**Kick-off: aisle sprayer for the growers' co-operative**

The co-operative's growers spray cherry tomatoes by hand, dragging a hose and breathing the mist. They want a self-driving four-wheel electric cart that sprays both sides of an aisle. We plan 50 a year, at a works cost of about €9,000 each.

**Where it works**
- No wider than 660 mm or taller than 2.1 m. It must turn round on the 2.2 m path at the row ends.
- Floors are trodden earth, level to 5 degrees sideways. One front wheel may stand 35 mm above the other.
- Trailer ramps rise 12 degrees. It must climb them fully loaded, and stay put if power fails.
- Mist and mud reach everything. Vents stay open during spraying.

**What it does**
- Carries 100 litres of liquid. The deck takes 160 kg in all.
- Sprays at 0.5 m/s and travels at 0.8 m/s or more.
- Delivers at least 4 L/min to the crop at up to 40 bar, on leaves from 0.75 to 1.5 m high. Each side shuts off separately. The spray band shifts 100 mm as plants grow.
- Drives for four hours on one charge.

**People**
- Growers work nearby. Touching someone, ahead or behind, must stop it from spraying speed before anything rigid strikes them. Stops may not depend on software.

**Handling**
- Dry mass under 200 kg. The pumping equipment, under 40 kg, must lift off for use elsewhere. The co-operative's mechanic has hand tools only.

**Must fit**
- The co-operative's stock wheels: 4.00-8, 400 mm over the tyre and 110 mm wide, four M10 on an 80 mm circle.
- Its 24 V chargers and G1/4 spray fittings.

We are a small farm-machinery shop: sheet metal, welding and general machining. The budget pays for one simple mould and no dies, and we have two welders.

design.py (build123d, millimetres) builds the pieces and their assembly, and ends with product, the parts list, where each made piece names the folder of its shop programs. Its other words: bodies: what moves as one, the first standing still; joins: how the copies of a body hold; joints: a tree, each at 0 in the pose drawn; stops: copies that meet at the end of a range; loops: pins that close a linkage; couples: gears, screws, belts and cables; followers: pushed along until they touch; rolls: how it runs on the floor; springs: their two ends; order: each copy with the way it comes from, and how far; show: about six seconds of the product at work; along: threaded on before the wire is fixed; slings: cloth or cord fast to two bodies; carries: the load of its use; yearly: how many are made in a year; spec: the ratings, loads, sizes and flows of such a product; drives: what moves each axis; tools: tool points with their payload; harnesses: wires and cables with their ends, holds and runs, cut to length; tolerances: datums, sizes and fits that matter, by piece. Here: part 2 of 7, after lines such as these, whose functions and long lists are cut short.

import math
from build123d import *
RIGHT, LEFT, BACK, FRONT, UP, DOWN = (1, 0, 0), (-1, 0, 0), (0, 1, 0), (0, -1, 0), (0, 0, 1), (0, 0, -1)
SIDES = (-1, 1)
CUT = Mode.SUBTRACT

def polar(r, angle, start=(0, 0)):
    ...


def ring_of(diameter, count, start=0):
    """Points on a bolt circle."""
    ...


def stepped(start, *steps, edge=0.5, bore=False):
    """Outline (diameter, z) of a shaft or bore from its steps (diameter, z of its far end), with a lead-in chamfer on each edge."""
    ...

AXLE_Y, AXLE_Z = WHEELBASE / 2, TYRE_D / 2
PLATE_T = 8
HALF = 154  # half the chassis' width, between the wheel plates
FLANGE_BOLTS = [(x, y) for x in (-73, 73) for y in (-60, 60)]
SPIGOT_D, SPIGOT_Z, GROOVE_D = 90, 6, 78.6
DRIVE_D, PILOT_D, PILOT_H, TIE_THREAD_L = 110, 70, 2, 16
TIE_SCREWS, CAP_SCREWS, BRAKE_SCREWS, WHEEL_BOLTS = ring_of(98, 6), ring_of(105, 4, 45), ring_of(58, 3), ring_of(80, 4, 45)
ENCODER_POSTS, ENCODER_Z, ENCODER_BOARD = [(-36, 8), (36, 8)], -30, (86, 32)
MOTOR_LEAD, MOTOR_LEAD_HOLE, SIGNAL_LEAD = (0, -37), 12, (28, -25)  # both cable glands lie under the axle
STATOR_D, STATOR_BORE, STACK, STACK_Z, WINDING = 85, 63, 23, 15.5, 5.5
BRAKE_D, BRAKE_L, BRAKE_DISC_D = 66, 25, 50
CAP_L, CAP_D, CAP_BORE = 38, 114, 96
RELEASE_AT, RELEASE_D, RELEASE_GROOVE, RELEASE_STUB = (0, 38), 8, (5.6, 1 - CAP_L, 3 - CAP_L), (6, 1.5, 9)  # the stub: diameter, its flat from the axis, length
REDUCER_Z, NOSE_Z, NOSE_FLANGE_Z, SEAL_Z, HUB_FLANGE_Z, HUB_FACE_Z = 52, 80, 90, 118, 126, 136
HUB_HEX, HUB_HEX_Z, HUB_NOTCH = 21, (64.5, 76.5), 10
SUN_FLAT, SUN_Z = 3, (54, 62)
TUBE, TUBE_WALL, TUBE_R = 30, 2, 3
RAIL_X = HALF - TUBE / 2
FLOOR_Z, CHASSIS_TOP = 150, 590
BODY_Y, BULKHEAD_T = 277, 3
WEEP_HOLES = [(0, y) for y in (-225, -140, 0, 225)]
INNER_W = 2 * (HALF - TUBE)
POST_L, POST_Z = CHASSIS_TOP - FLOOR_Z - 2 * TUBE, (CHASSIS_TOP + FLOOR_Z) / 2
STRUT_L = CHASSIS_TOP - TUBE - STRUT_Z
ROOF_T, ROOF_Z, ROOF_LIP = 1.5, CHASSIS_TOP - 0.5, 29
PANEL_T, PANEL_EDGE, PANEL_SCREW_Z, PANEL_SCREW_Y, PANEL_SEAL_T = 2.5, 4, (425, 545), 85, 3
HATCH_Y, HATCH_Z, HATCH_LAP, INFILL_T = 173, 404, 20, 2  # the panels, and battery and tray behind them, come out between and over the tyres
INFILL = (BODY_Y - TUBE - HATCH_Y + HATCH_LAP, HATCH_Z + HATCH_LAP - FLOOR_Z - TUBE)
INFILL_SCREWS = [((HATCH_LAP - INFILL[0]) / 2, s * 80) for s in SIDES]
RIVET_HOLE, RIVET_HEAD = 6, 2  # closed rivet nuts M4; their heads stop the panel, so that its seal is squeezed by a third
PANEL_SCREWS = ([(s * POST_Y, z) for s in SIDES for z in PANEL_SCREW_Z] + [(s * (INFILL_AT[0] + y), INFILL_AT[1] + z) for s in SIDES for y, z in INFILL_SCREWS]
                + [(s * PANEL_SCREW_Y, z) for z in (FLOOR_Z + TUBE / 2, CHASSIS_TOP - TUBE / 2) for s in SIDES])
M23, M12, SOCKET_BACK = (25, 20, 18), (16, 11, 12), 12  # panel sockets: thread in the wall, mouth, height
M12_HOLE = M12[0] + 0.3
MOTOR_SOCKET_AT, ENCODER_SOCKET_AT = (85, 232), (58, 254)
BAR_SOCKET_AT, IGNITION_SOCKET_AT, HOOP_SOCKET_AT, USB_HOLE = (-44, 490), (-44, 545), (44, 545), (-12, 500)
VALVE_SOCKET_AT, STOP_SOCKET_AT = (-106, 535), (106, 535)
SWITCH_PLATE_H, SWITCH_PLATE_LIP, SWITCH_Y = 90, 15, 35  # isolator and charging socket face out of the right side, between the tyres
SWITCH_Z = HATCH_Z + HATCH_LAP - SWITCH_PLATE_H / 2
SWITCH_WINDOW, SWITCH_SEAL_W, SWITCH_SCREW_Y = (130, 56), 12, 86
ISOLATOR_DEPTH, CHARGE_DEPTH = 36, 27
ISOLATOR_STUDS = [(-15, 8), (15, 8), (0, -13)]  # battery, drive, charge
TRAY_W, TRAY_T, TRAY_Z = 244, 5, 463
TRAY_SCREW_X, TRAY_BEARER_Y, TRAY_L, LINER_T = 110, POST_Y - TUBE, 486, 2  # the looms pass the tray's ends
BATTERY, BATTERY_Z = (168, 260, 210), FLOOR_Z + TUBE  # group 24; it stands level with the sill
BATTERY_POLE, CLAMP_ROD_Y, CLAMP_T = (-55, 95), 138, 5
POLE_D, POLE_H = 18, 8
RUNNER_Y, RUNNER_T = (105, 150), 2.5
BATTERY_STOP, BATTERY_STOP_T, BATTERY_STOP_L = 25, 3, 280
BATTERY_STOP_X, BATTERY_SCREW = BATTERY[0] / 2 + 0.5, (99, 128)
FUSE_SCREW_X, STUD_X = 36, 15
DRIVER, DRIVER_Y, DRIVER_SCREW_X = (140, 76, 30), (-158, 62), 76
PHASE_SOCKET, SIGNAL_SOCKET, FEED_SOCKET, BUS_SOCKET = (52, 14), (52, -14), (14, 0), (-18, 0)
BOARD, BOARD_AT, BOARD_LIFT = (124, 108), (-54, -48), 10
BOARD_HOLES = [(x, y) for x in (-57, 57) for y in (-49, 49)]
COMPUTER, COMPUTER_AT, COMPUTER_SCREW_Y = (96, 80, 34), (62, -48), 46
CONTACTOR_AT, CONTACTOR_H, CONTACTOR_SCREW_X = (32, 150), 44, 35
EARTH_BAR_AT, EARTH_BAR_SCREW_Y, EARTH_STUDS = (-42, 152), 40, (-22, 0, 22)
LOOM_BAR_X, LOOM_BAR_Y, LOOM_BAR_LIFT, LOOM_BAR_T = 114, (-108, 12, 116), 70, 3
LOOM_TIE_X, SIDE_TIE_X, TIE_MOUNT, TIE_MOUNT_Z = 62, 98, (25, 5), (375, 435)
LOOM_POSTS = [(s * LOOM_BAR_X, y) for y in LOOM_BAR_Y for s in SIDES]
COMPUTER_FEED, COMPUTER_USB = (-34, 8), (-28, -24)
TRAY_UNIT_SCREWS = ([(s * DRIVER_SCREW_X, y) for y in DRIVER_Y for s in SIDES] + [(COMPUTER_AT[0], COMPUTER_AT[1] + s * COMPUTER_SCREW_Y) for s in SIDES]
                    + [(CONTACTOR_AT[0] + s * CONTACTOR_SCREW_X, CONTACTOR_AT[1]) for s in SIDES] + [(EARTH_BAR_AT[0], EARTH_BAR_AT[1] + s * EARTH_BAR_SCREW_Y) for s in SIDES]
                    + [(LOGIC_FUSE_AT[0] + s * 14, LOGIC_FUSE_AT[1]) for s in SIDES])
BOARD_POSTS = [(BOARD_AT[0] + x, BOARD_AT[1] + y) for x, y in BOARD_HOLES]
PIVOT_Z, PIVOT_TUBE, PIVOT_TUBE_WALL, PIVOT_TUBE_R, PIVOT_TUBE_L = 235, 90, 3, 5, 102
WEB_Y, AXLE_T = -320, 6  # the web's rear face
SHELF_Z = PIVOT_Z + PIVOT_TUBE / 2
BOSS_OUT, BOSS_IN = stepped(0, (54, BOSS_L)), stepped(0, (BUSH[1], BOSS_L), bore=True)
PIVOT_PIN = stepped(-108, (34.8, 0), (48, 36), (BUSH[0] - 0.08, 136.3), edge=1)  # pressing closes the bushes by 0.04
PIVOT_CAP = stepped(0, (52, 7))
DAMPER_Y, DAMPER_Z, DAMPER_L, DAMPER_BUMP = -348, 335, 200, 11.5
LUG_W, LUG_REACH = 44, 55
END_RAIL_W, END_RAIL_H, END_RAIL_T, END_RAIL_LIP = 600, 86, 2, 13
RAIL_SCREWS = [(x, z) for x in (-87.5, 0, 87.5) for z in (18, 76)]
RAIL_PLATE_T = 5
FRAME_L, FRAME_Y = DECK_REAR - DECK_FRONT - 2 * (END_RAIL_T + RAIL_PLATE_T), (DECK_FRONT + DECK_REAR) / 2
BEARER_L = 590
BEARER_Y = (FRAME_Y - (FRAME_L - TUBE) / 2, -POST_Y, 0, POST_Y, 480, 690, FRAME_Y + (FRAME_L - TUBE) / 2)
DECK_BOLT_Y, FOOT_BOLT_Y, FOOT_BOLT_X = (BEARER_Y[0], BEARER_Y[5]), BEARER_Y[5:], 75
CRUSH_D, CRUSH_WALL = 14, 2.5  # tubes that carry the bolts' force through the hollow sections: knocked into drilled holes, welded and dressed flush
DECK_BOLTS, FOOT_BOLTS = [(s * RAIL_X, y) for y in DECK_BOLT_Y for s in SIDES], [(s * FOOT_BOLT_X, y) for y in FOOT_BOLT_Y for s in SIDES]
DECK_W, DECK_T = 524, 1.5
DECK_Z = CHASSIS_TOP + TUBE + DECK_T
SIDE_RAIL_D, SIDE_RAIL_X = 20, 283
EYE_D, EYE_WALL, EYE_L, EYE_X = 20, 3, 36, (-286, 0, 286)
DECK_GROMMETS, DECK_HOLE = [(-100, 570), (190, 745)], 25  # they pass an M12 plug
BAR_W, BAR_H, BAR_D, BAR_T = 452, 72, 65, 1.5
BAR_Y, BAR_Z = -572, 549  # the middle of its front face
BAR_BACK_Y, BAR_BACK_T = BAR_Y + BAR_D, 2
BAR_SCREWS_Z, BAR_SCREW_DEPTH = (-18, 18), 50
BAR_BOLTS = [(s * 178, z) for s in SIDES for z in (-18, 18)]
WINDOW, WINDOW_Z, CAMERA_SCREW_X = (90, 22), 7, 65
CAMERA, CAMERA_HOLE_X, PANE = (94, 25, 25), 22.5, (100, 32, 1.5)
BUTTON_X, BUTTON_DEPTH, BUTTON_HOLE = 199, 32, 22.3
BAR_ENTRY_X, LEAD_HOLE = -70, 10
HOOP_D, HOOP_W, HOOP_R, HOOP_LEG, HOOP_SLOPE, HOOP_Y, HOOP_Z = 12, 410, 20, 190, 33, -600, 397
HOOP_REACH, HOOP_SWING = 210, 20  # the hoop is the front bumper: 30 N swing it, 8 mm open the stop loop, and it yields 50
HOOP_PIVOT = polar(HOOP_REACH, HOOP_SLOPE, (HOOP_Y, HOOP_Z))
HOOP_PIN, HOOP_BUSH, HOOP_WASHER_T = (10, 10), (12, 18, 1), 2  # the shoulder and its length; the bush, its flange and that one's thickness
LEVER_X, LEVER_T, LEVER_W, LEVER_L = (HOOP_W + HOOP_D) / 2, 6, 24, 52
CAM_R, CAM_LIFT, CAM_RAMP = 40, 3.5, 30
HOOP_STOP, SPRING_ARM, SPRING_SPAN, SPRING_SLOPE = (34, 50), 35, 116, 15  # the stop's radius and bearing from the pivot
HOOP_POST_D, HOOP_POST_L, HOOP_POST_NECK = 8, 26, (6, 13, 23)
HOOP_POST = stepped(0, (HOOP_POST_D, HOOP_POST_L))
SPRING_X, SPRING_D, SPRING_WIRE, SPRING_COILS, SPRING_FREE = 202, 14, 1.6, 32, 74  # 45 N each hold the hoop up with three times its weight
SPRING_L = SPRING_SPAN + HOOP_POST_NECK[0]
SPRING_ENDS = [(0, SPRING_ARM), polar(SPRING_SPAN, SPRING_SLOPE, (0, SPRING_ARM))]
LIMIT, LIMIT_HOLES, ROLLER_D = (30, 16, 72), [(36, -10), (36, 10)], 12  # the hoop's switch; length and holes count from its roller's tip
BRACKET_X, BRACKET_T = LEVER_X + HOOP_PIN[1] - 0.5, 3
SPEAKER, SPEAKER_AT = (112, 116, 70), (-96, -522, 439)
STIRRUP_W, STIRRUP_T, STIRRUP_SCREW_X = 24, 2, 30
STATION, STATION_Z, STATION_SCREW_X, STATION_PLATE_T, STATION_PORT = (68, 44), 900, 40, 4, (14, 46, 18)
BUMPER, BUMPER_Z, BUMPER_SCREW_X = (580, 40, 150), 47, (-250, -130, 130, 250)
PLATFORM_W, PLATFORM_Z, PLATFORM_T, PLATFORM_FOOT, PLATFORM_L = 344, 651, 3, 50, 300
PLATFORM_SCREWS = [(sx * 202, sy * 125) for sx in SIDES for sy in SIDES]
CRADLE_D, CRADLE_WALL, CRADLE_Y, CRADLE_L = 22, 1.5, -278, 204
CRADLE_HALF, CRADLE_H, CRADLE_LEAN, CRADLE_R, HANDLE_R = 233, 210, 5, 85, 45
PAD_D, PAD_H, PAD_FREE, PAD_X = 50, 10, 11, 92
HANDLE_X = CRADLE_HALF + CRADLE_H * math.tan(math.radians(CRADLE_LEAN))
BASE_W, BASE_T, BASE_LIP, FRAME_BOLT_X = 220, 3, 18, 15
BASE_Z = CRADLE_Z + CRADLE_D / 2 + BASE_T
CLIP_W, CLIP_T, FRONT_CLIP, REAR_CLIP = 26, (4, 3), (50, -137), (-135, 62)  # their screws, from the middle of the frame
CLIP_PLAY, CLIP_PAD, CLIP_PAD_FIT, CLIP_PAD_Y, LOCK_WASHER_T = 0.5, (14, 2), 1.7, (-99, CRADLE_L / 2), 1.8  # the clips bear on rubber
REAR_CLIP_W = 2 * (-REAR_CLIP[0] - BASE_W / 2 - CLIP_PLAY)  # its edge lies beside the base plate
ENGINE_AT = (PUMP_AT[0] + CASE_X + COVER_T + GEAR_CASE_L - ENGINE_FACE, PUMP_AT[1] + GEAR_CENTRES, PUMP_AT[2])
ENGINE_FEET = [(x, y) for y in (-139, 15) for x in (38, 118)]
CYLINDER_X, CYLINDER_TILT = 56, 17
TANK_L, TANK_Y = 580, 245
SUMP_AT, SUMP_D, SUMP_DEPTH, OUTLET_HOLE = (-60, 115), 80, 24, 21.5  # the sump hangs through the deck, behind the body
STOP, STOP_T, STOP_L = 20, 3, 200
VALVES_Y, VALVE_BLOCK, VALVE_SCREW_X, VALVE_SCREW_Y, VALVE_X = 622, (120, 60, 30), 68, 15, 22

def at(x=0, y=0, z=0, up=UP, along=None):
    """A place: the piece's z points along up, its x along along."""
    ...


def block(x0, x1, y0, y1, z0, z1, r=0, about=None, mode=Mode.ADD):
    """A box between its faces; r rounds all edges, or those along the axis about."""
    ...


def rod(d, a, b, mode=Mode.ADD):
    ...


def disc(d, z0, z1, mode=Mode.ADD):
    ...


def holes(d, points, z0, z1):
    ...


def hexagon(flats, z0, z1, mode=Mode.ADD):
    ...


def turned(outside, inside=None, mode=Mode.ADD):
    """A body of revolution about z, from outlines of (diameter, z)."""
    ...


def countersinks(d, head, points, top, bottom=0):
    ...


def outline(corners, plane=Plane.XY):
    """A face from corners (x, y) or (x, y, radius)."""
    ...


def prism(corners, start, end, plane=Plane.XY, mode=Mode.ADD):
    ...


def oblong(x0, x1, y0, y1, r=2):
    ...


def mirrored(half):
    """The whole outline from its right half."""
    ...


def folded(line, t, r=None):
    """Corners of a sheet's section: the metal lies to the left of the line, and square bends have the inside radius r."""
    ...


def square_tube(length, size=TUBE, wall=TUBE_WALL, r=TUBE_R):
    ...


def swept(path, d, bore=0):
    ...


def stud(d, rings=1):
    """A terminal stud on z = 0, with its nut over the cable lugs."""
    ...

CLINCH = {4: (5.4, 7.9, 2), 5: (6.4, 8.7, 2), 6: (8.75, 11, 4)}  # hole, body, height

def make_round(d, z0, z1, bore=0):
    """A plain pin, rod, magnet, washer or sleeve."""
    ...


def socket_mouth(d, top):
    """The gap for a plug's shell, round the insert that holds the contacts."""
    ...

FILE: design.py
def make_windings():
    with BuildPart() as windings:
        for z in (-WINDING, STACK):
            turned(stepped(z, (STATOR_D - 4.4, z + WINDING), edge=1), stepped(z, (STATOR_BORE + 2.6, z + WINDING), edge=1, bore=True))
    return windings.part


def make_reducer_case():
    length = NOSE_Z - REDUCER_Z
    with BuildPart() as case:
        turned(stepped(0, (DRIVE_D, length), (PILOT_D - 0.04, length + PILOT_H - 0.2)),
               [(PILOT_D, 0), (PILOT_D, PILOT_H + 0.2), (16.1, PILOT_H + 0.2), (16.1, 5), (76.1, 5), (76.1, 24.2), (40.1, 24.2), (40.1, 26), (48, 26), (48, length + PILOT_H - 0.2)])
        holes(5.3, TIE_SCREWS, 0, length)
    return case.part


def make_reducer_sun():
    with BuildPart() as sun:
        disc(16, 0, 9)
        with BuildSketch():
            Circle(4)
            with Locations((SUN_FLAT + 2, 0)):
                Rectangle(4, 8, mode=CUT)
        extrude(amount=9, mode=CUT)
    return sun.part


def make_reducer_carrier():
    with BuildPart() as carrier:
        turned([(76, 5.2), (76, 24), (40, 24), (40, 26)])
        disc(16.1, 0, 11.1, CUT)
        hexagon(HUB_HEX + 0.04, 12, 26, CUT)
        disc(26, 24, 26, CUT)
    return carrier.part


def make_brake_body():
    with BuildPart() as body:
        turned([(BRAKE_D - 1, -BRAKE_L), (BRAKE_D, 0.5 - BRAKE_L), (BRAKE_D, -3.1)], [(15, -BRAKE_L), (15, -3.1)])
        with Locations(*BRAKE_SCREWS):
            disc(5.5, -4, 0)
        with Locations(RELEASE_AT):
            disc(16, -BRAKE_L, -3.1)
        holes(RELEASE_D, [RELEASE_AT], -BRAKE_L, 0)
        holes(3.2, BRAKE_SCREWS, -BRAKE_L, 0)
    return body.part


def release_stub(mode=Mode.ADD, tight=0):
    """The flatted end of the release's spindle, below z = 0."""
    d, flat, length = RELEASE_STUB
    with BuildPart(mode=Mode.PRIVATE) as stub:
        disc(d - tight, -length, 0)
        block(flat, d, -d, d, -length, 0, mode=CUT)
    add(stub.part, mode=mode)


def make_brake_release():
    """A quarter turn takes its cam past centre, where it holds the armature off the disc; the cam is drawn as a collar"""
    with BuildPart() as spindle:
        turned(stepped(-CAP_L - 1, (RELEASE_D - 0.1, -3), (11, -0.2)))
        turned([(RELEASE_D, z) for z in RELEASE_GROOVE[1:]], [(RELEASE_GROOVE[0], z) for z in RELEASE_GROOVE[1:]], CUT)
        with Locations((0, 0, -CAP_L - 1)):
            release_stub()
    return spindle.part


def make_release_knob():
    with BuildPart() as knob:
        disc(14, -12, 0)
        block(-2.5, 2.5, -18, 18, -13, -1, 2)
        release_stub(CUT, tight=0.1)
    return knob.part


def make_lead_bush():
    """Keeps the motor's leads off the end shield's cut edge"""
    with BuildPart() as bush:
        turned([(15, -1), (15, 0), (MOTOR_LEAD_HOLE + 0.1, 0), (MOTOR_LEAD_HOLE + 0.1, SPIGOT_Z)], [(10.6, -1), (10.6, SPIGOT_Z)])
    return bush.part


def make_brake_disc():
    with BuildPart() as rotor:
        turned([(14, -10), (14, -3), (BRAKE_DISC_D, -3), (BRAKE_DISC_D, -0.1)], [(8, -10), (8, -0.1)])
        block(0, 5, -1, 1, -10, 0, mode=CUT)
    return rotor.part


def make_encoder_board():
    with BuildPart() as board:
        with BuildSketch():
            RectangleRounded(*ENCODER_BOARD, 3)
        extrude(amount=1.6)
        holes(3.2, ENCODER_POSTS, 0, 1.6)
    return board.part


# ---------------------------------------------------------------- Chassis

def make_top_rail():
    with BuildPart() as rail:
        add(chassis_tube(FRAME_L, [s * PANEL_SCREW_Y - FRAME_Y for s in SIDES]))
        for y in DECK_BOLT_Y:
            rod(CRUSH_D, (0, -TUBE, y - FRAME_Y), (0, TUBE, y - FRAME_Y), CUT)
    return rail.part


def chassis_tube(length, places):
    """A chassis tube with holes for rivet nuts in its +x wall."""
    with BuildPart() as tube:
        square_tube(length)
        for z in places:
            rod(RIVET_HOLE, (0, 0, z), (TUBE, 0, z), CUT)
    return tube.part


def make_bottom_rail():
    return chassis_tube(2 * BODY_Y, [s * PANEL_SCREW_Y for s in SIDES])


def make_post():
    return chassis_tube(POST_L, [z - POST_Z for z in PANEL_SCREW_Z])


def make_tray_bearer():
    return chassis_tube(2 * (HALF - PANEL_EDGE), [s * TRAY_SCREW_X for s in SIDES])


def make_rear_strut():
    return chassis_tube(STRUT_L, [])


def make_rear_tie():
    return chassis_tube(INNER_W, [])


def bulkhead(openings):
    """An end wall of the body, with its origin at the pivot's height; the roof sits on it."""
    shoulder, top, low, inner = CHASSIS_TOP - TUBE - PIVOT_Z, ROOF_Z - ROOF_T - PIVOT_Z, FLOOR_Z - PIVOT_Z, INNER_W / 2 - ROOF_T - 0.2
    for_drives = [(socket[0] + 0.3, (s * x, z)) for socket, (x, z) in ((M23, MOTOR_SOCKET_AT), (M12, ENCODER_SOCKET_AT)) for s in SIDES]
    with BuildPart() as wall:
        prism(mirrored([(HALF, low), (HALF, shoulder), (inner, shoulder), (inner, top, 2)]), 0, BULKHEAD_T)
        for d, (x, z) in openings + for_drives:
            holes(d, [(x, z - PIVOT_Z)], 0, BULKHEAD_T)
    return wall.part


def make_front_bulkhead():
    return bulkhead([(35, (0, PIVOT_Z)), (M12_HOLE, BAR_SOCKET_AT), (M12_HOLE, IGNITION_SOCKET_AT), (M12_HOLE, HOOP_SOCKET_AT), (M12_HOLE, USB_HOLE)])


def make_rear_bulkhead():
    return bulkhead([(M12_HOLE, VALVE_SOCKET_AT), (M12_HOLE, STOP_SOCKET_AT)])


def make_body_roof():
    """Is bonded between the top rails; z = 0 is its top face"""
    half = INNER_W / 2
    with BuildPart() as roof:
        prism(folded([(half, -ROOF_LIP), (half, 0), (-half, 0), (-half, -ROOF_LIP)], ROOF_T), -BODY_Y - BULKHEAD_T, BODY_Y + BULKHEAD_T, Plane.XZ)
    return roof.part


def make_pivot_plate():
    low = FLOOR_Z - PIVOT_Z
    with BuildPart() as plate:
        prism(mirrored([(INNER_W / 2, low), (INNER_W / 2, low + 28), (62, low + 28, 8), (34, 40, 8)]), 0, PLATE_T)
        disc(35, 0, PLATE_T, CUT)
    return plate.part


def make_pivot_pin():
    with BuildPart() as pin:
        turned(PIVOT_PIN)
        disc(10, PIVOT_PIN[-1][1] - 22, PIVOT_PIN[-1][1], CUT)
        disc(8.5, PIVOT_PIN[-1][1] - 27, PIVOT_PIN[-1][1], CUT)
    return pin.part


def make_floor():
    with BuildPart() as floor:
        prism(oblong(8 - HALF, HALF - 8, -BODY_Y, BODY_Y), 0, 2)
        holes(4, WEEP_HOLES, 0, 2)  # the sealed body breathes and weeps through these
    return floor.part


def wheel_plate(corners):
    """Its origin is on the axle, and x points to the vehicle's middle."""
    with BuildPart() as plate:
        prism(corners, 0, PLATE_T)
        disc(CAP_D + 0.6, 0, PLATE_T, CUT)
        holes(9, FLANGE_BOLTS, 0, PLATE_T)
    return plate.part


def make_rear_wheel_plate():
    reach = AXLE_Y - BODY_Y + TUBE
    return wheel_plate([(-115, -92, 38), (reach, -92, 38), (reach, 130, 4), (-115, 130, 20)])


def panel_outline():
    low, step, side = FLOOR_Z + PANEL_EDGE - CHASSIS_TOP, HATCH_Z - CHASSIS_TOP, BODY_Y - PANEL_EDGE
    return outline(mirrored([(HATCH_Y, low, 3), (HATCH_Y, step, 8), (side, step, 3), (side, -PANEL_EDGE, 3)]))


def make_side_panel():
    """It has no vents: the body sheds its 50 W through the walls"""
    with BuildPart() as panel:
        extrude(panel_outline(), PANEL_T, dir=UP)
        holes(5, [(y, z - CHASSIS_TOP) for y, z in PANEL_SCREWS], 0, PANEL_T)
    return panel.part


def switch_window(margin=0):
    x, y = SWITCH_WINDOW[0] / 2 + margin, SWITCH_WINDOW[1] / 2 + margin
    return oblong(-x, x, -y, y, 8 + margin)


def make_switch_panel():
    """The right side panel; it comes off over the isolator's key and the charging socket"""
    with BuildPart() as panel:
        add(make_side_panel())
        prism(switch_window(), 0, PANEL_T, Plane((0, SWITCH_Z - CHASSIS_TOP, 0)), CUT)
        holes(5, [(s * SWITCH_SCREW_Y, SWITCH_Z - CHASSIS_TOP) for s in SIDES], 0, PANEL_T)
    return panel.part


def make_switch_seal():
    with BuildPart() as seal:
        prism(switch_window(SWITCH_SEAL_W), 0, PANEL_SEAL_T)
        prism(switch_window(), 0, PANEL_SEAL_T, mode=CUT)
    return seal.part


def make_switch_plate():
    """Spans the right hatch and carries isolator and charging socket; z = 0 is its outer face"""
    half, reach = SWITCH_PLATE_H / 2, HATCH_Y - HATCH_LAP
    with BuildPart() as plate:
        prism(folded([(half, -SWITCH_PLATE_LIP), (half, 0), (-half, 0), (-half, -SWITCH_PLATE_LIP)], INFILL_T), -reach, reach, Plane.YZ)
        holes(22.3, [(s * SWITCH_Y, 0) for s in SIDES], -INFILL_T, 0)
        holes(RIVET_HOLE, [(s * SWITCH_SCREW_Y, 0) for s in SIDES], -INFILL_T, 0)
    return plate.part


def make_panel_seal():
    with BuildPart() as seal:
        with BuildSketch():
            add(panel_outline())
            offset(amount=-HATCH_LAP, mode=CUT)
        extrude(amount=PANEL_SEAL_T)
        holes(10, [(y, z - CHASSIS_TOP) for y, z in PANEL_SCREWS], 0, PANEL_SEAL_T)
    return seal.part


def make_side_infill():
    """Closes the body's side behind a tyre"""
    x, y = INFILL[0] / 2, INFILL[1] / 2
    with BuildPart() as infill:
        block(-x, x, -y, y, 0, INFILL_T)
        holes(RIVET_HOLE, INFILL_SCREWS, 0, INFILL_T)
    return infill.part


# ---------------------------------------------------------------- Rocking axle

def make_axle_tube():
    return chassis_tube(2 * HALF, [])


def make_front_wheel_plate():
    top = SHELF_Z - AXLE_Z
    with BuildPart() as plate:
        add(wheel_plate([(-115, -92, 38), (90, -92, 20), (90, top + 8, 10), (58, 158, 12), (4, 158, 16), (4, top, 8), (-115, top, 4)]))
        holes(8.3, [(DAMPER_Y + AXLE_Y, DAMPER_Z - AXLE_Z)], 0, PLATE_T)
    return plate.part


def make_axle_web():
    with BuildPart() as web:
        prism(mirrored([(HALF, 0), (HALF, 68), (110, 68, 10), (50, 88, 20)]), 0, AXLE_T)
    return web.part


def make_axle_shelf():
    """Its origin is the corner between web and wheel plate."""
    reach = HALF - PIVOT_TUBE / 2
    with BuildPart() as shelf:
        prism([(0, 0), (-reach, 0), (-reach, -25), (-51, -25, 4), (-49, -115, 6), (-34, -138, 6), (-32, -170, 6), (0, -170)], -AXLE_T / 2, AXLE_T / 2)
    return shelf.part


def make_axle_rib():
    with BuildPart() as rib:
        prism([(0, 0), (0, 42), (-12, 42, 6), (-94, 6, 2), (-94, 0)], 0, PLATE_T)
    return rib.part


def make_pivot_tube():
    with BuildPart() as tube:
        square_tube(PIVOT_TUBE_L, PIVOT_TUBE, PIVOT_TUBE_WALL, PIVOT_TUBE_R)
    return tube.part


def make_pivot_web():
    half = PIVOT_TUBE / 2 - PIVOT_TUBE_WALL - 0.1
    with BuildPart() as web:
        prism(oblong(-half, half, -half, half, 8), 0, AXLE_T)  # the round corners vent and drain the tube
        disc(54.2, 0, AXLE_T, CUT)
    return web.part


def make_pivot_boss():
    """Both bush seats are one bore, cut after the axle is welded."""
    with BuildPart() as boss:
        turned(BOSS_OUT, BOSS_IN)
    return boss.part


def make_pivot_cap():
    with BuildPart() as cap:
        turned(PIVOT_CAP)
        countersinks(11, 22.4, [(0, 0)], PIVOT_CAP[-1][1])
    return cap.part


def make_damper_lug():
    half = LUG_W / 2
    with BuildPart() as lug:
        prism([(-half, -LUG_REACH), (half, -LUG_REACH), (half, 18, 8), (-half, 18, 8)], 0, AXLE_T)
        disc(8.3, 0, AXLE_T, CUT)
    return lug.part


def damper_eye():
    rod(28, (-11, 0, 0), (11, 0, 0))
    Sphere(10.03, mode=CUT)
    rod(16, (-11, 0, 0), (11, 0, 0), CUT)


def make_damper_body():
    with BuildPart() as body:
        turned([(32, -150), (36, -148), (36, -28), (28, -23), (14, -23), (14, -11)])
        damper_eye()
        disc(26.1, -123.2, -32, CUT)
        disc(12.1, -150, -120, CUT)
    return body.part


def make_damper_rod():
    bump = DAMPER_L - 150 - DAMPER_BUMP
    with BuildPart() as piston:
        turned([(14, 11), (14, 26), (22, 26), (22, bump), (12, bump), (12, 90), (26, 90), (26, 100)])
        damper_eye()
    return piston.part


def make_damper_ball():
    with BuildPart() as ball:
        Sphere(10)
        disc(12, 0.25 - TUBE / 2, TUBE / 2 - 0.25)  # its sleeve has play between the welded lugs
        Hole(4.05)
    return ball.part


# ---------------------------------------------------------------- Electrics

def make_battery():
    w, l, h = BATTERY
    with BuildPart() as battery:
        block(-w / 2 - 32, -w / 2 + 10, -60, 60, h - 62, h - 48, 10, Axis.Z)  # its handle faces the left panel
        block(-w / 2 - 24, -w / 2 + 10, -50, 50, h - 62, h - 48, 6, Axis.Z, CUT)
        block(-w / 2, w / 2, -l / 2, l / 2, 0, h, 8, Axis.Z)
        with Locations(*[(BATTERY_POLE[0], s * BATTERY_POLE[1], h + POLE_H) for s in SIDES]):
            disc(POLE_D, -POLE_H, 0)
            stud(6)
    return battery.part


def make_pole_cover():
    """Grips the pole's collar; the lug leaves under its hood toward +x."""
    with BuildPart() as cover:
        turned([(POLE_D + 5, 0), (POLE_D + 5, 19), (POLE_D + 1, 21)])
        block(0, 22, -9, 9, 0, 18, 2, Axis.X)
        disc(POLE_D - 0.4, 0, 19, CUT)
        block(0, 22, -7, 7, 0, 16, mode=CUT)
    return cover.part


def make_battery_stop():
    """An angle on each side of the battery, along z; the left one is unscrewed to slide the battery out."""
    leg, t = BATTERY_STOP, BATTERY_STOP_T
    with BuildPart() as stop:
        prism([(0, 0), (leg, 0), (leg, t), (t, t), (t, leg), (0, leg)], -BATTERY_STOP_L / 2, BATTERY_STOP_L / 2)
        with Locations(*[(BATTERY_SCREW[0] - BATTERY_STOP_X, 0, s * BATTERY_SCREW[1]) for s in SIDES]):
            rod(6.6, (0, 0, 0), (0, t, 0), CUT)
    return stop.part


def make_battery_runner():
    """The battery slides out sideways on two of these; z = 0 is its top face."""
    near, far = RUNNER_Y
    with BuildPart() as runner:
        prism(folded([(far, 0), (near, 0), (near, -TUBE)], RUNNER_T), -INNER_W / 2, INNER_W / 2, Plane.YZ)
        holes(CLINCH[6][0], [(0, CLAMP_ROD_Y)] + [(s * BATTERY_SCREW[0], BATTERY_SCREW[1]) for s in SIDES], -RUNNER_T, 0)
    return runner.part


def make_battery_clamp():
    with BuildPart() as bar:
        prism(oblong(-CLAMP_ROD_Y - 12, CLAMP_ROD_Y + 12, -15, 15, 4), 0, CLAMP_T)
        holes(6.6, [(s * CLAMP_ROD_Y, 0) for s in SIDES], 0, CLAMP_T)
        holes(4, [(s * FUSE_SCREW_X, 0) for s in SIDES], 0, CLAMP_T)
    return bar.part


def feet(points):
    """The mounting foot of a bought unit, for two M4 screws."""
    (x0, y0), (x1, y1) = points
    block(x0 - 6, x1 + 6, y0 - 6, y1 + 6, 0, 4, 3, Axis.Z)
    holes(4.5, points, 0, 4)


def make_main_fuse():
    with BuildPart() as fuse:
        block(-28, 28, -11, 11, 0, 14, 3, Axis.Z)
        block(-6, 6, -6, 6, 14, 21, 1, Axis.Z)
        feet([(s * FUSE_SCREW_X, 0) for s in SIDES])
        with Locations(*[(s * STUD_X, 0, 14) for s in SIDES]):
            stud(6)
    return fuse.part


def make_logic_fuse():
    with BuildPart() as fuse:
        block(-8, 8, -18, 18, 0, 20, 2, Axis.Z)
        block(-2.5, 2.5, -9.5, 9.5, 20, 27)
        feet([(-14, 0), (14, 0)])
    return fuse.part


def make_isolator():
    """z = 0 is the wall's outer face."""
    with BuildPart() as switch:
        block(-28, 28, -24, 24, -ISOLATOR_DEPTH, -INFILL_T, 8, Axis.Z)
        disc(22, -INFILL_T, 12)
        disc(12.1, -10, 12, CUT)
        disc(16.4, -10, -6.9, CUT)
        block(-1.6, 1.6, 0, 8.2, -10, 12, mode=CUT)  # the key comes out only at off, midway between drive and charge
        with Locations(*[at(x, y, -ISOLATOR_DEPTH, DOWN) for x, y in ISOLATOR_STUDS]):
            stud(6)
    return switch.part


def make_isolator_key():
    with BuildPart() as key:
        disc(12, -10, 16)
        block(0, 8, -1.5, 1.5, -10, -7)
        block(-22, 22, -4, 4, 14, 34, 3)
    return key.part


def make_charging_socket():
    """z = 0 is the wall's outer face."""
    with BuildPart() as inlet:
        block(-26, 26, -14, 14, -CHARGE_DEPTH, -INFILL_T, 8, Axis.Z)
        disc(22, -INFILL_T, 14)
        for x, d in ((-5, 5), (4.5, 7)):  # unlike contacts key the plug
            holes(d, [(x, 0)], -8, 14)
        with Locations(*[at(s * STUD_X, 0, -CHARGE_DEPTH, DOWN) for s in SIDES]):
            stud(6)
    return inlet.part


def make_socket_cap():
    with BuildPart() as cap:
        turned([(26, 6), (26, 15), (24, 16)], [(21.4, 6), (21.4, 14), (0, 14), (0, 16)])
    return cap.part


def make_contactor():
    with BuildPart() as contactor:
        block(-28, 28, -20, 20, 0, CONTACTOR_H, 10, Axis.Z)
        feet([(s * CONTACTOR_SCREW_X, 0) for s in SIDES])
        with Locations(*[(s * STUD_X, 0, CONTACTOR_H) for s in SIDES]):
            stud(6, 2)
    return contactor.part


def make_earth_bar():
    with BuildPart() as bar:
        block(-11, 11, -33, 33, 0, 16, 3, Axis.Z)
        feet([(0, s * EARTH_BAR_SCREW_Y) for s in SIDES])
        with Locations(*[(0, y, 16) for y in EARTH_STUDS]):
            stud(6, 2)
    return bar.part


def socket(point, top, across, along, deep):
    with Locations(point):
        block(-across / 2, across / 2, -along / 2, along / 2, top - deep, top, mode=CUT)


def make_motor_driver():
    w, l, h = DRIVER
    with BuildPart() as driver:
        block(-w / 2, w / 2, -l / 2, l / 2, 0, h, 4, Axis.Z)
        feet([(s * DRIVER_SCREW_X, 0) for s in SIDES])
        socket(FEED_SOCKET, h, 10, 21, 10)
        with Locations(*[(FEED_SOCKET[0], s * 5.5) for s in SIDES]):
            disc(4.5, h - 10, h - 1)
        socket(BUS_SOCKET, h, 6, 17.6, 5)
        for s in SIDES:
            socket((s * PHASE_SOCKET[0], PHASE_SOCKET[1]), h, 19.2, 8.2, 8)
            socket((s * SIGNAL_SOCKET[0], SIGNAL_SOCKET[1]), h, 13.2, 7.2, 6)
    return driver.part


def make_computer():
    w, l, h = COMPUTER
    with BuildPart() as computer:
        block(-w / 2, w / 2, -l / 2, l / 2, 0, h, 4, Axis.Z)
        feet([(0, s * COMPUTER_SCREW_Y) for s in SIDES])
        with Locations(*[(x, 0) for x in range(-8, 41, 8)]):
            block(-2, 2, -l / 2, l / 2, h - 8, h, mode=CUT)  # cooling fins
        socket(COMPUTER_FEED, h, 8, 17, 8)
        socket(COMPUTER_USB, h, 9, 3.4, 7)
    return computer.part


def make_control_tray():
    with BuildPart() as tray:
        prism(oblong(-TRAY_W / 2, TRAY_W / 2, -TRAY_L / 2, TRAY_L / 2, 6), 0, TRAY_T)
        holes(5, [(sx * TRAY_SCREW_X, sy * TRAY_BEARER_Y) for sx in SIDES for sy in SIDES], 0, TRAY_T)
        holes(4, TRAY_UNIT_SCREWS + LOOM_POSTS, 0, TRAY_T)
        holes(3, BOARD_POSTS, 0, TRAY_T)
    return tray.part


def make_tray_liner():
    """Insulates the tray's underside over the battery's poles and the fuse."""
    half = BATTERY[1] / 2
    with BuildPart() as liner:
        prism(oblong(-TRAY_W / 2, TRAY_W / 2, -half, half, 6), 0, LINER_T)
        holes(6, [(x, y) for x, y in TRAY_UNIT_SCREWS + LOOM_POSTS + BOARD_POSTS if abs(y) < half], 0, LINER_T)
    return liner.part


def make_loom_bar():
    with BuildPart() as bar:
        prism(oblong(-TRAY_W / 2, TRAY_W / 2, -7, 7, 4), 0, LOOM_BAR_T)
        holes(4.5, [(s * LOOM_BAR_X, 0) for s in SIDES], 0, LOOM_BAR_T)
        with Locations(*[(x + s * 5.5, 0) for x in (-SIDE_TIE_X, -LOOM_TIE_X, FEED_SOCKET[0], LOOM_TIE_X, SIDE_TIE_X) for s in SIDES]):
            block(-1.6, 1.6, -3, 3, 0, LOOM_BAR_T, 1, Axis.Z, CUT)  # slots for cable ties
    return bar.part


def make_control_board():
    with BuildPart() as board:
        with BuildSketch():
            RectangleRounded(*BOARD, 3)
        extrude(amount=1.6)
        holes(3.2, BOARD_HOLES, 0, 1.6)
    return board.part


# ---------------------------------------------------------------- Deck

def make_deck_bearer():
    with BuildPart() as bearer:
        square_tube(BEARER_L)
        for x in (-RAIL_X, -FOOT_BOLT_X, FOOT_BOLT_X, RAIL_X):
            rod(CRUSH_D, (0, -TUBE, x), (0, TUBE, x), CUT)
    return bearer.part


def make_crush_tube():
    return make_round(CRUSH_D, -TUBE / 2, TUBE / 2, CRUSH_D - 2 * CRUSH_WALL)


def make_deck_sheet():
    with BuildPart() as deck:
        prism(oblong(-DECK_W / 2, DECK_W / 2, 3 - FRAME_L / 2, FRAME_L / 2 - 3, 4), 0, DECK_T)
        with Locations((0, -FRAME_Y)):
            holes(9, DECK_BOLTS + FOOT_BOLTS, 0, DECK_T)
            holes(CLINCH[6][0], [(x, CRADLE_Y + y) for x, y in PLATFORM_SCREWS], 0, DECK_T)
            holes(CLINCH[4][0], [(s * VALVE_SCREW_X, VALVES_Y + VALVE_SCREW_Y) for s in SIDES], 0, DECK_T)
            holes(DECK_HOLE, DECK_GROMMETS, 0, DECK_T)
            holes(SUMP_D + 20, [(SUMP_AT[0], TANK_Y + SUMP_AT[1])], 0, DECK_T)
    return deck.part


def make_side_rail():
    return make_round(SIDE_RAIL_D, -FRAME_L / 2, FRAME_L / 2, SIDE_RAIL_D - 2 * TUBE_WALL)


def make_rope_eye():
    return make_round(EYE_D, -EYE_L / 2, EYE_L / 2, EYE_D - 2 * EYE_WALL)


def make_rail_plate():
    with BuildPart() as plate:
        prism(oblong(-100, 100, 6, END_RAIL_H - 4.5, 3), 0, RAIL_PLATE_T)
        holes(4, RAIL_SCREWS, 0, RAIL_PLATE_T)
    return plate.part

def make_end_rail():
    """z = 0 is its outer face; the lips point to -z."""
    half, t, lip = END_RAIL_W / 2, END_RAIL_T, END_RAIL_LIP
    with BuildPart() as rail:
        prism(folded([(half, -lip), (half, 0), (-half, 0), (-half, -lip)], t), 2 * t + 1 - END_RAIL_H, 0, Plane.XZ)
        prism(folded([(END_RAIL_H, -lip), (END_RAIL_H, 0), (0, 0)], t), 2 * t + 1 - half, half - 2 * t - 1, Plane.YZ)
        holes(4.5, RAIL_SCREWS, -t, 0)
    return rail.part


def make_rear_rail():
    with BuildPart() as rail:
        add(make_end_rail())
        holes(4.5, [(x, BUMPER_Z) for x in BUMPER_SCREW_X], -END_RAIL_T, 0)
    return rail.part


def make_tank_stop():
    with BuildPart() as stop:
        prism([(0, 0), (STOP, 0), (STOP, STOP_T), (STOP_T, STOP_T), (STOP_T, STOP), (0, STOP)], -STOP_L / 2, STOP_L / 2)
    return stop.part


# ---------------------------------------------------------------- Sensor bar

def bar_bracket(more_holes=()):
    """A web under the deck, from its first bearer to the second, that carries bar and hoop. Its origin is on its inner face, at the bar's back and middle height"""
    under, near, far = CHASSIS_TOP - BAR_Z, BEARER_Y[0] - TUBE / 2 - BAR_BACK_Y, BEARER_Y[1] - TUBE / 2 - BAR_BACK_Y
    with BuildPart() as bracket:
        prism([(8, 28), (near, 28, 3), (near, under), (near + TUBE, under), (near + TUBE, under + TUBE), (far, under + TUBE), (far, under), (166, -56, 6), (66, -56, 6), (20, -28, 4), (8, -28)],
              0, BRACKET_T, Plane.YZ)
        prism(folded([(-54, 0), (BRACKET_T, 0), (BRACKET_T, 8)], BRACKET_T), -28, 28)
        for x, z in BAR_BOLTS[2:]:
            rod(6.6, (x - BRACKET_X, 0, z), (x - BRACKET_X, BRACKET_T, z), CUT)
        with Locations(at(0, HOOP_PIVOT[0] - BAR_BACK_Y, HOOP_PIVOT[1] - BAR_Z, RIGHT, BACK)):
            for d, point in [(8.2, (0, 0)), (HOOP_POST_D + 0.1, polar(*HOOP_STOP)), (HOOP_POST_D + 0.1, SPRING_ENDS[1]), *more_holes]:
                holes(d, [point], 0, BRACKET_T)
    return bracket.part


def make_right_bar_bracket():
    return bar_bracket([(4.5, (CAM_R + x, y)) for x, y in LIMIT_HOLES])


def make_left_bar_bracket():
    with BuildPart() as bracket:
        add(bar_bracket())
        mirror(about=Plane.YZ, mode=Mode.REPLACE)
    return bracket.part


def make_guard_hoop():
    with BuildPart() as hoop:
        with BuildLine() as path:
            FilletPolyline((-HOOP_W / 2, HOOP_LEG), (-HOOP_W / 2, 0), (HOOP_W / 2, 0), (HOOP_W / 2, HOOP_LEG), radius=HOOP_R)
        swept(path.wire(), HOOP_D)
    return hoop.part


def make_hoop_lever():
    """Turns about its origin, with x backward: an arm for the hoop's leg, a cam for the switch, a notch round the stop, and the spring's post on top"""
    foot, far = -ROLLER_D / 2 * math.tan(math.radians(CAM_RAMP / 2)), 2 * CAM_R
    flanks = [(HOOP_STOP[1] - HOOP_SWING, -90, (far, HOOP_STOP[0] - 6)), (HOOP_STOP[1], 90, (HOOP_STOP[0] - 6, far))]
    with BuildPart() as lever:
        with BuildSketch():
            add(outline([(0, -LEVER_W / 2), polar(far, -40), polar(CAM_R, CAM_RAMP - 90, (CAM_R, foot)), (CAM_R, foot), (CAM_R, far), (-LEVER_W / 2, far), (-LEVER_W / 2, 0)]))
            Circle(CAM_R + CAM_LIFT, mode=Mode.INTERSECT)
            add(outline([polar(HOOP_POST_D / 2, bearing + aside, polar(r, bearing)) for bearing, aside, radii in flanks for r in radii]), mode=CUT)
            SlotCenterPoint(polar(-LEVER_L / 2, HOOP_SLOPE), (0, 0), LEVER_W - 4)
        extrude(amount=LEVER_T)
        disc(HOOP_BUSH[0], 0, LEVER_T, CUT)
        holes(HOOP_POST_D + 0.1, SPRING_ENDS[:1], 0, LEVER_T)
    return lever.part


def make_hoop_bush():
    outside, flange, t = HOOP_BUSH
    with BuildPart() as bush:
        turned([(outside - 0.6, -LEVER_T), (outside + 0.04, 0.8 - LEVER_T), (outside + 0.04, 0), (flange, 0), (flange, t)], [(HOOP_PIN[0] + 0.06, z) for z in (-LEVER_T, t)])
    return bush.part


def make_hoop_post():
    """Is welded in at z = 0, as a stop or with a spring's hook in its neck"""
    with BuildPart() as post:
        turned(HOOP_POST)
        turned([(HOOP_POST_D, z) for z in HOOP_POST_NECK[1:]], [(HOOP_POST_NECK[0], z) for z in HOOP_POST_NECK[1:]], CUT)
    return post.part


def make_hoop_spring():
    """An extension spring with a hook at each end"""
    return make_round(SPRING_D, 0, SPRING_L, SPRING_D - 2 * SPRING_WIRE)


def make_hoop_switch():
    """Lies along +x from its roller's tip"""
    wide, thick, long = LIMIT
    with BuildPart() as switch:
        block(28, long, -wide / 2, wide / 2, -thick / 2, thick / 2, 3, Axis.Z)
        rod(13, (20, 0, 0), (28, 0, 0))
        rod(8.1, (20, 0, 0), (29, 0, 0), CUT)
        rod(10.1, (28.95, 0, 0), (36, 0, 0), CUT)
        holes(4.2, LIMIT_HOLES, -thick / 2, thick / 2)
    return switch.part


def make_switch_plunger():
    """Its roller is drawn as one with it"""
    with BuildPart() as plunger:
        rod(8, (ROLLER_D / 2, 0, 0), (29, 0, 0))
        rod(10, (29, 0, 0), (31, 0, 0))
        rod(ROLLER_D, (ROLLER_D / 2, 0, -1.5), (ROLLER_D / 2, 0, 2.5))
    return plunger.part


def make_bar_cover():
    """z = 0 is its front face; the four sides are folded to -z."""
    x, y, t = BAR_W / 2, BAR_H / 2, BAR_T
    gap = 2 * t + 0.5
    with BuildPart() as cover:
        prism(folded([(x, -BAR_D), (x, 0), (-x, 0), (-x, -BAR_D)], t), gap - y, y - gap, Plane.XZ)
        prism(folded([(y, -BAR_D), (y, 0), (-y, 0), (-y, -BAR_D)], t), gap - x, x - gap, Plane.YZ)
        for s in SIDES:  # top and bottom close over the ends
            block(-x, x, s * y, s * (y - t), -BAR_D, -gap - 1)
            block(s * x, s * (x - t), t + 0.4 - y, y - t - 0.4, -BAR_D, -gap - 1)
        block(-WINDOW[0] / 2, WINDOW[0] / 2, WINDOW_Z - WINDOW[1] / 2, WINDOW_Z + WINDOW[1] / 2, -t, 0, 1, Axis.Z, CUT)
        holes(4.5, [(s * CAMERA_SCREW_X, WINDOW_Z) for s in SIDES], -t, 0)
        for s in SIDES:
            rod(BUTTON_HOLE, (s * BUTTON_X, 0, -BUTTON_DEPTH), (s * BUTTON_X, y, -BUTTON_DEPTH), CUT)
            with Locations((SPEAKER_AT[0] + s * STIRRUP_SCREW_X, 0, BAR_Y - SPEAKER_AT[1])):
                rod(CLINCH[4][0], (0, 0, 0), (0, -y, 0), CUT)
        with Locations((SPEAKER_AT[0], 0, BAR_Y - SPEAKER_AT[1])):
            rod(LEAD_HOLE, (0, 0, 0), (0, -y, 0), CUT)
        for z in BAR_SCREWS_Z:
            rod(5, (-x, z, -BAR_SCREW_DEPTH), (x, z, -BAR_SCREW_DEPTH), CUT)
    return cover.part


def make_bar_back():
    """z = 0 is its rear face"""
    x, y, t = BAR_W / 2 - BAR_T, BAR_H / 2 - BAR_T - 0.5, BAR_BACK_T
    with BuildPart() as back:
        prism(folded([(-x, 24), (-x, 0), (x, 0), (x, 24)], t), -y, y, Plane.XZ)
        holes(CLINCH[6][0], BAR_BOLTS, 0, t)
        holes(16.3, [(BAR_ENTRY_X, 0), (0, WINDOW_Z)], 0, t)
        for z in BAR_SCREWS_Z:
            rod(CLINCH[4][0], (-x, z, BAR_D - BAR_SCREW_DEPTH), (x, z, BAR_D - BAR_SCREW_DEPTH), CUT)
    return back.part


def make_camera_bracket():
    """z = 0 lies against the inside of the bar's front"""
    deep, half = PANE[2] + CAMERA[2], PANE[0] / 2 + 1
    with BuildPart() as bracket:
        prism(folded([(76, 0), (half, 0), (half, -deep), (-half, -deep), (-half, 0), (-76, 0)], BAR_T), -13, 13, Plane.XZ)
        holes(CLINCH[4][0], [(s * CAMERA_SCREW_X, 0) for s in SIDES], -BAR_T, 0)
        holes(3.4, [(s * CAMERA_HOLE_X, 0) for s in SIDES], -deep - BAR_T, -deep)
        block(-9, 9, -6, 6, -deep - BAR_T, -deep, 3, Axis.Z, CUT)
    return bracket.part


def make_window_pane():
    """Is bonded all round behind the window"""
    w, h, t = PANE
    with BuildPart() as pane:
        block(-w / 2, w / 2, -h / 2, h / 2, -t, 0, 3, Axis.Z)
    return pane.part


def make_camera():
    w, h, d = CAMERA
    with BuildPart() as camera:
        block(-w / 2, w / 2, -h / 2, h / 2, -d, 0, 3, Axis.Z)
        holes(9, [(x, 0) for x in (-32, -17, 8, 33)], -0.6, 0)  # lenses
        holes(3, [(s * CAMERA_HOLE_X, 0) for s in SIDES], -d, 6 - d)
        block(-4.5, 4.5, -1.7, 1.7, -d, 7 - d, mode=CUT)  # USB-C
    return camera.part


def make_button_body(collar):
    """For a 22.3 hole; z = 0 is the panel's face."""
    with BuildPart() as body:
        turned([(22, -18), (22, 0), (29.5, 0), (29.5, collar - 1), (27.5, collar)], [(0, -18), (0, -12), (16.1, -12), (16.1, collar)])
    return body.part


def make_contact_block():
    with BuildPart() as contacts:
        block(-14, 14, -17, 17, -46, -12, 2, Axis.Z)
        disc(22, -18, -12, CUT)
    return contacts.part


def make_stop_head():
    with BuildPart() as head:
        turned([(16, -7), (16, 22), (38, 22), (40, 24), (40, 29), (34, 33), (16, 35)])
    return head.part


def make_stop_station():
    """The rear stop button's box, with two M12 ports on +y: one to the body, one for the bumper in series"""
    half, high = STATION[0] / 2, STATION[1]
    x, y, z = STATION_PORT
    with BuildPart() as box:
        block(-half, half, -half, half, 0, high, 6, Axis.Z)
        feet([(s * STATION_SCREW_X, 0) for s in SIDES])
        with Locations((0, 0, high)):
            disc(16.1, -12, 0, CUT)
            add(make_button_body(17))
        for s in SIDES:
            rod(14, (s * x, half, z), (s * x, y, z))
            with Locations(at(s * x, 0, z, BACK)):
                socket_mouth(M12[1], y)
    return box.part


def make_station_plate():
    with BuildPart() as plate:
        prism(oblong(-STATION_SCREW_X - 8, STATION_SCREW_X + 8, -15, 15, 4), 0, STATION_PLATE_T)
        holes(4, [(s * STATION_SCREW_X, 0) for s in SIDES], 0, STATION_PLATE_T)
    return plate.part


def make_rear_bumper():
    """Foam over a chain of closed contacts, on an aluminium rail; z = 0 lies on the end rail"""
    w, h, d = BUMPER
    with BuildPart() as bumper:
        prism(mirrored([(h / 2, 0), (h / 2, d, 16)]), -w / 2, w / 2, Plane.YZ)
        holes(4, [(x, 0) for x in BUMPER_SCREW_X], 0, 8)
    return bumper.part


def make_start_head():
    with BuildPart() as head:
        turned([(16, -9), (16, 10), (24, 10), (24, 16), (20, 18)])
    return head.part


def make_speaker():
    """It faces +z."""
    w, h, d = SPEAKER
    with BuildPart() as speaker:
        block(-w / 2, w / 2, -h / 2, h / 2, -d / 2, d / 2, 22, Axis.Z)
        fillet(speaker.edges().group_by(Axis.Z)[-1] + speaker.edges().group_by(Axis.Z)[0], 5)
        prism(speaker_grille_outline(), d / 2 - 2, d / 2, mode=CUT)
        with Locations((0, 33)):
            turned([(25, d / 2 - 5), (25, d / 2)], [(11, d / 2 - 5), (9, d / 2)], CUT)  # tweeter
            with PolarLocations(0, 3, 90):
                block(0, 13, -1.2, 1.2, d / 2 - 5, d / 2)
        for s in SIDES:
            rod(5, (s * w / 2, 0, 0), (s * (w / 2 - 12), 0, 0), CUT)
    return speaker.part


def speaker_grille_outline():
    return [(-49, -51, 17), (49, -51, 17), (49, 40, 6), (30, 40, 8), (0, 4, 20), (-30, 40, 8), (-49, 40, 6)]


def make_speaker_grille():
    with BuildPart() as grille:
        prism(speaker_grille_outline(), 0, 1.5)
        with Locations(*[(0, y) for y in range(-40, 6, 5)]):
            block(-40, 40, -0.7, 0.7, 0, 1.5, mode=CUT)
    return grille.part


def make_speaker_stirrup():
    """z = 0 lies against the bar's underside."""
    half, drop = SPEAKER[0] / 2 + STIRRUP_T, BAR_Z - BAR_H / 2 - SPEAKER_AT[2]
    with BuildPart() as stirrup:
        prism(folded([(half, -drop - 12), (half, 0), (-half, 0), (-half, -drop - 12)], STIRRUP_T), -STIRRUP_W / 2, STIRRUP_W / 2, Plane.XZ)
        fillet(stirrup.edges().filter_by(Axis.X).group_by(Axis.Z)[0], 10)
        rod(5.5, (-half, 0, -drop), (half, 0, -drop), CUT)
        holes(4.5, [(s * STIRRUP_SCREW_X, 0) for s in SIDES], -STIRRUP_T, 0)
        disc(LEAD_HOLE + 3, -STIRRUP_T, 0, CUT)
    return stirrup.part


def make_thumb_screw():
    with BuildPart() as screw:
        turned([(5, -10), (5, 0), (14, 0), (14, 2), (28, 2), (28, 8), (24, 10)])
        holes(4, ring_of(30, 12), 0, 10)
    return screw.part


# ---------------------------------------------------------------- Pump frame

def make_pump_platform():
    """z = 0 lies on the deck."""
    half, t, high = PLATFORM_W / 2 - PLATFORM_T, PLATFORM_T, PLATFORM_Z - DECK_Z
    out = PLATFORM_W / 2 + PLATFORM_FOOT
    with BuildPart() as platform:
        prism(folded([(-out, 0), (-half, 0), (-half, high - t), (half, high - t), (half, 0), (out, 0)], t), -PLATFORM_L / 2, PLATFORM_L / 2, Plane.XZ)
        holes(7, PLATFORM_SCREWS, 0, t)
        holes(CLINCH[6][0], [FRONT_CLIP, REAR_CLIP], high - t, high)
    return platform.part


CRADLE_PATH = [(0, -CRADLE_L / 2, 0), (CRADLE_HALF, -CRADLE_L / 2, 0), (HANDLE_X, -CRADLE_L / 2, CRADLE_H),
               (HANDLE_X, CRADLE_L / 2, CRADLE_H), (CRADLE_HALF, CRADLE_L / 2, 0), (0, CRADLE_L / 2, 0)]
CRADLE_RADII = [CRADLE_R, HANDLE_R, HANDLE_R, CRADLE_R]


def make_frame_tube():
    """One half of the carrying frame; the two are butt-welded under the base plate."""
    with BuildPart() as tube:
        with BuildLine() as path:
            points = [Vector(p) for p in CRADLE_PATH]
            start = points[0]
            for before, corner, after, r in zip(points, points[1:], points[2:], CRADLE_RADII):
                way_in, way_out = (corner - before).normalized(), (after - corner).normalized()
                reach = r * math.tan(math.radians(way_in.get_angle(way_out)) / 2)
                Line(start, corner - way_in * reach)
                start = corner + way_out * reach
                TangentArc(corner - way_in * reach, start, tangent=way_in)
            Line(start, points[-1])
        swept(path.wire(), CRADLE_D, CRADLE_D - 2 * CRADLE_WALL)
        holes(6.6, [(x, s * CRADLE_L / 2) for x in (FRAME_BOLT_X, PAD_X) for s in SIDES], -CRADLE_D, CRADLE_D)
    return tube.part


def make_frame_tie():
    with BuildPart() as tie:
        disc(CRADLE_D + 2.6, -2.4, 2.4)
        block(CRADLE_D / 2, CRADLE_D / 2 + 6, -3, 3, -3.5, 3.5, 1)
        disc(CRADLE_D + 0.1, -4, 4, CUT)
    return tie.part


def make_engine_base():
    """z = 0 is its top face."""
    half = CRADLE_L / 2 + CRADLE_D / 2 + BASE_T + 0.5
    with BuildPart() as base:
        prism(folded([(half, -BASE_LIP), (half, 0), (-half, 0), (-half, -BASE_LIP)], BASE_T), -BASE_W / 2, BASE_W / 2, Plane.YZ)
        holes(9, [(ENGINE_AT[0] + x, ENGINE_AT[1] + y - CRADLE_Y) for x, y in ENGINE_FEET], -BASE_T, 0)
        holes(6.6, [(sx * x, sy * CRADLE_L / 2) for x in (FRAME_BOLT_X, PAD_X) for sx in SIDES for sy in SIDES], -BASE_T, 0)
        with Locations((FRONT_CLIP[0], -half)):  # the front clip stands in this notch and keeps the set from sliding sideways
            block(-CLIP_W / 2 - 0.5, CLIP_W / 2 + 0.5, 0, 10, -BASE_LIP, 0, mode=CUT)
    return base.part


def make_rubber_foot():
    with BuildPart() as foot:
        turned([(PAD_D + 4, 0), (PAD_D + 4, 4), (PAD_D, PAD_FREE)], [(14, 0), (14, 5), (6.4, 5), (6.4, PAD_FREE)])
    return foot.part


def frame_clip(t, wide, reach, high, lap, hook=0):
    """A joggled strap: its screw stands at the origin, and its tongue laps the frame toward +y."""
    high += CLIP_PAD_FIT
    with BuildPart() as clip:
        prism(folded([(-11, 0), (reach, 0), (reach, high), (reach + lap, high)] + [(reach + lap, high - hook)] * bool(hook), t), -wide / 2, wide / 2, Plane.YZ)
        disc(6.6, 0, t, CUT)
    return clip.part


def make_clip_pad():
    long, t = CLIP_PAD
    with BuildPart() as pad:
        block(-CLIP_W / 2, CLIP_W / 2, -long / 2, long / 2, -t, 0, 2, Axis.Z)
    return pad.part


def make_front_clip():
    return frame_clip(CLIP_T[0], CLIP_W, -FRONT_CLIP[1] - (CRADLE_L + CRADLE_D) / 2 - CLIP_PLAY, BASE_Z - PLATFORM_Z, 22)


def make_rear_clip():
    return frame_clip(CLIP_T[1], REAR_CLIP_W, (CRADLE_L - CRADLE_D) / 2 - CLIP_PLAY - REAR_CLIP[1], PAD_H + CRADLE_D, CRADLE_D + 2 * CLIP_PLAY, 15)


# ---------------------------------------------------------------- Engine; its origin is on the crank's axis, just outside the output flange

CYLINDER = Plane((CYLINDER_X, 0, 0), x_dir=RIGHT, z_dir=(0, -math.cos(math.radians(CYLINDER_TILT)), math.sin(math.radians(CYLINDER_TILT))))
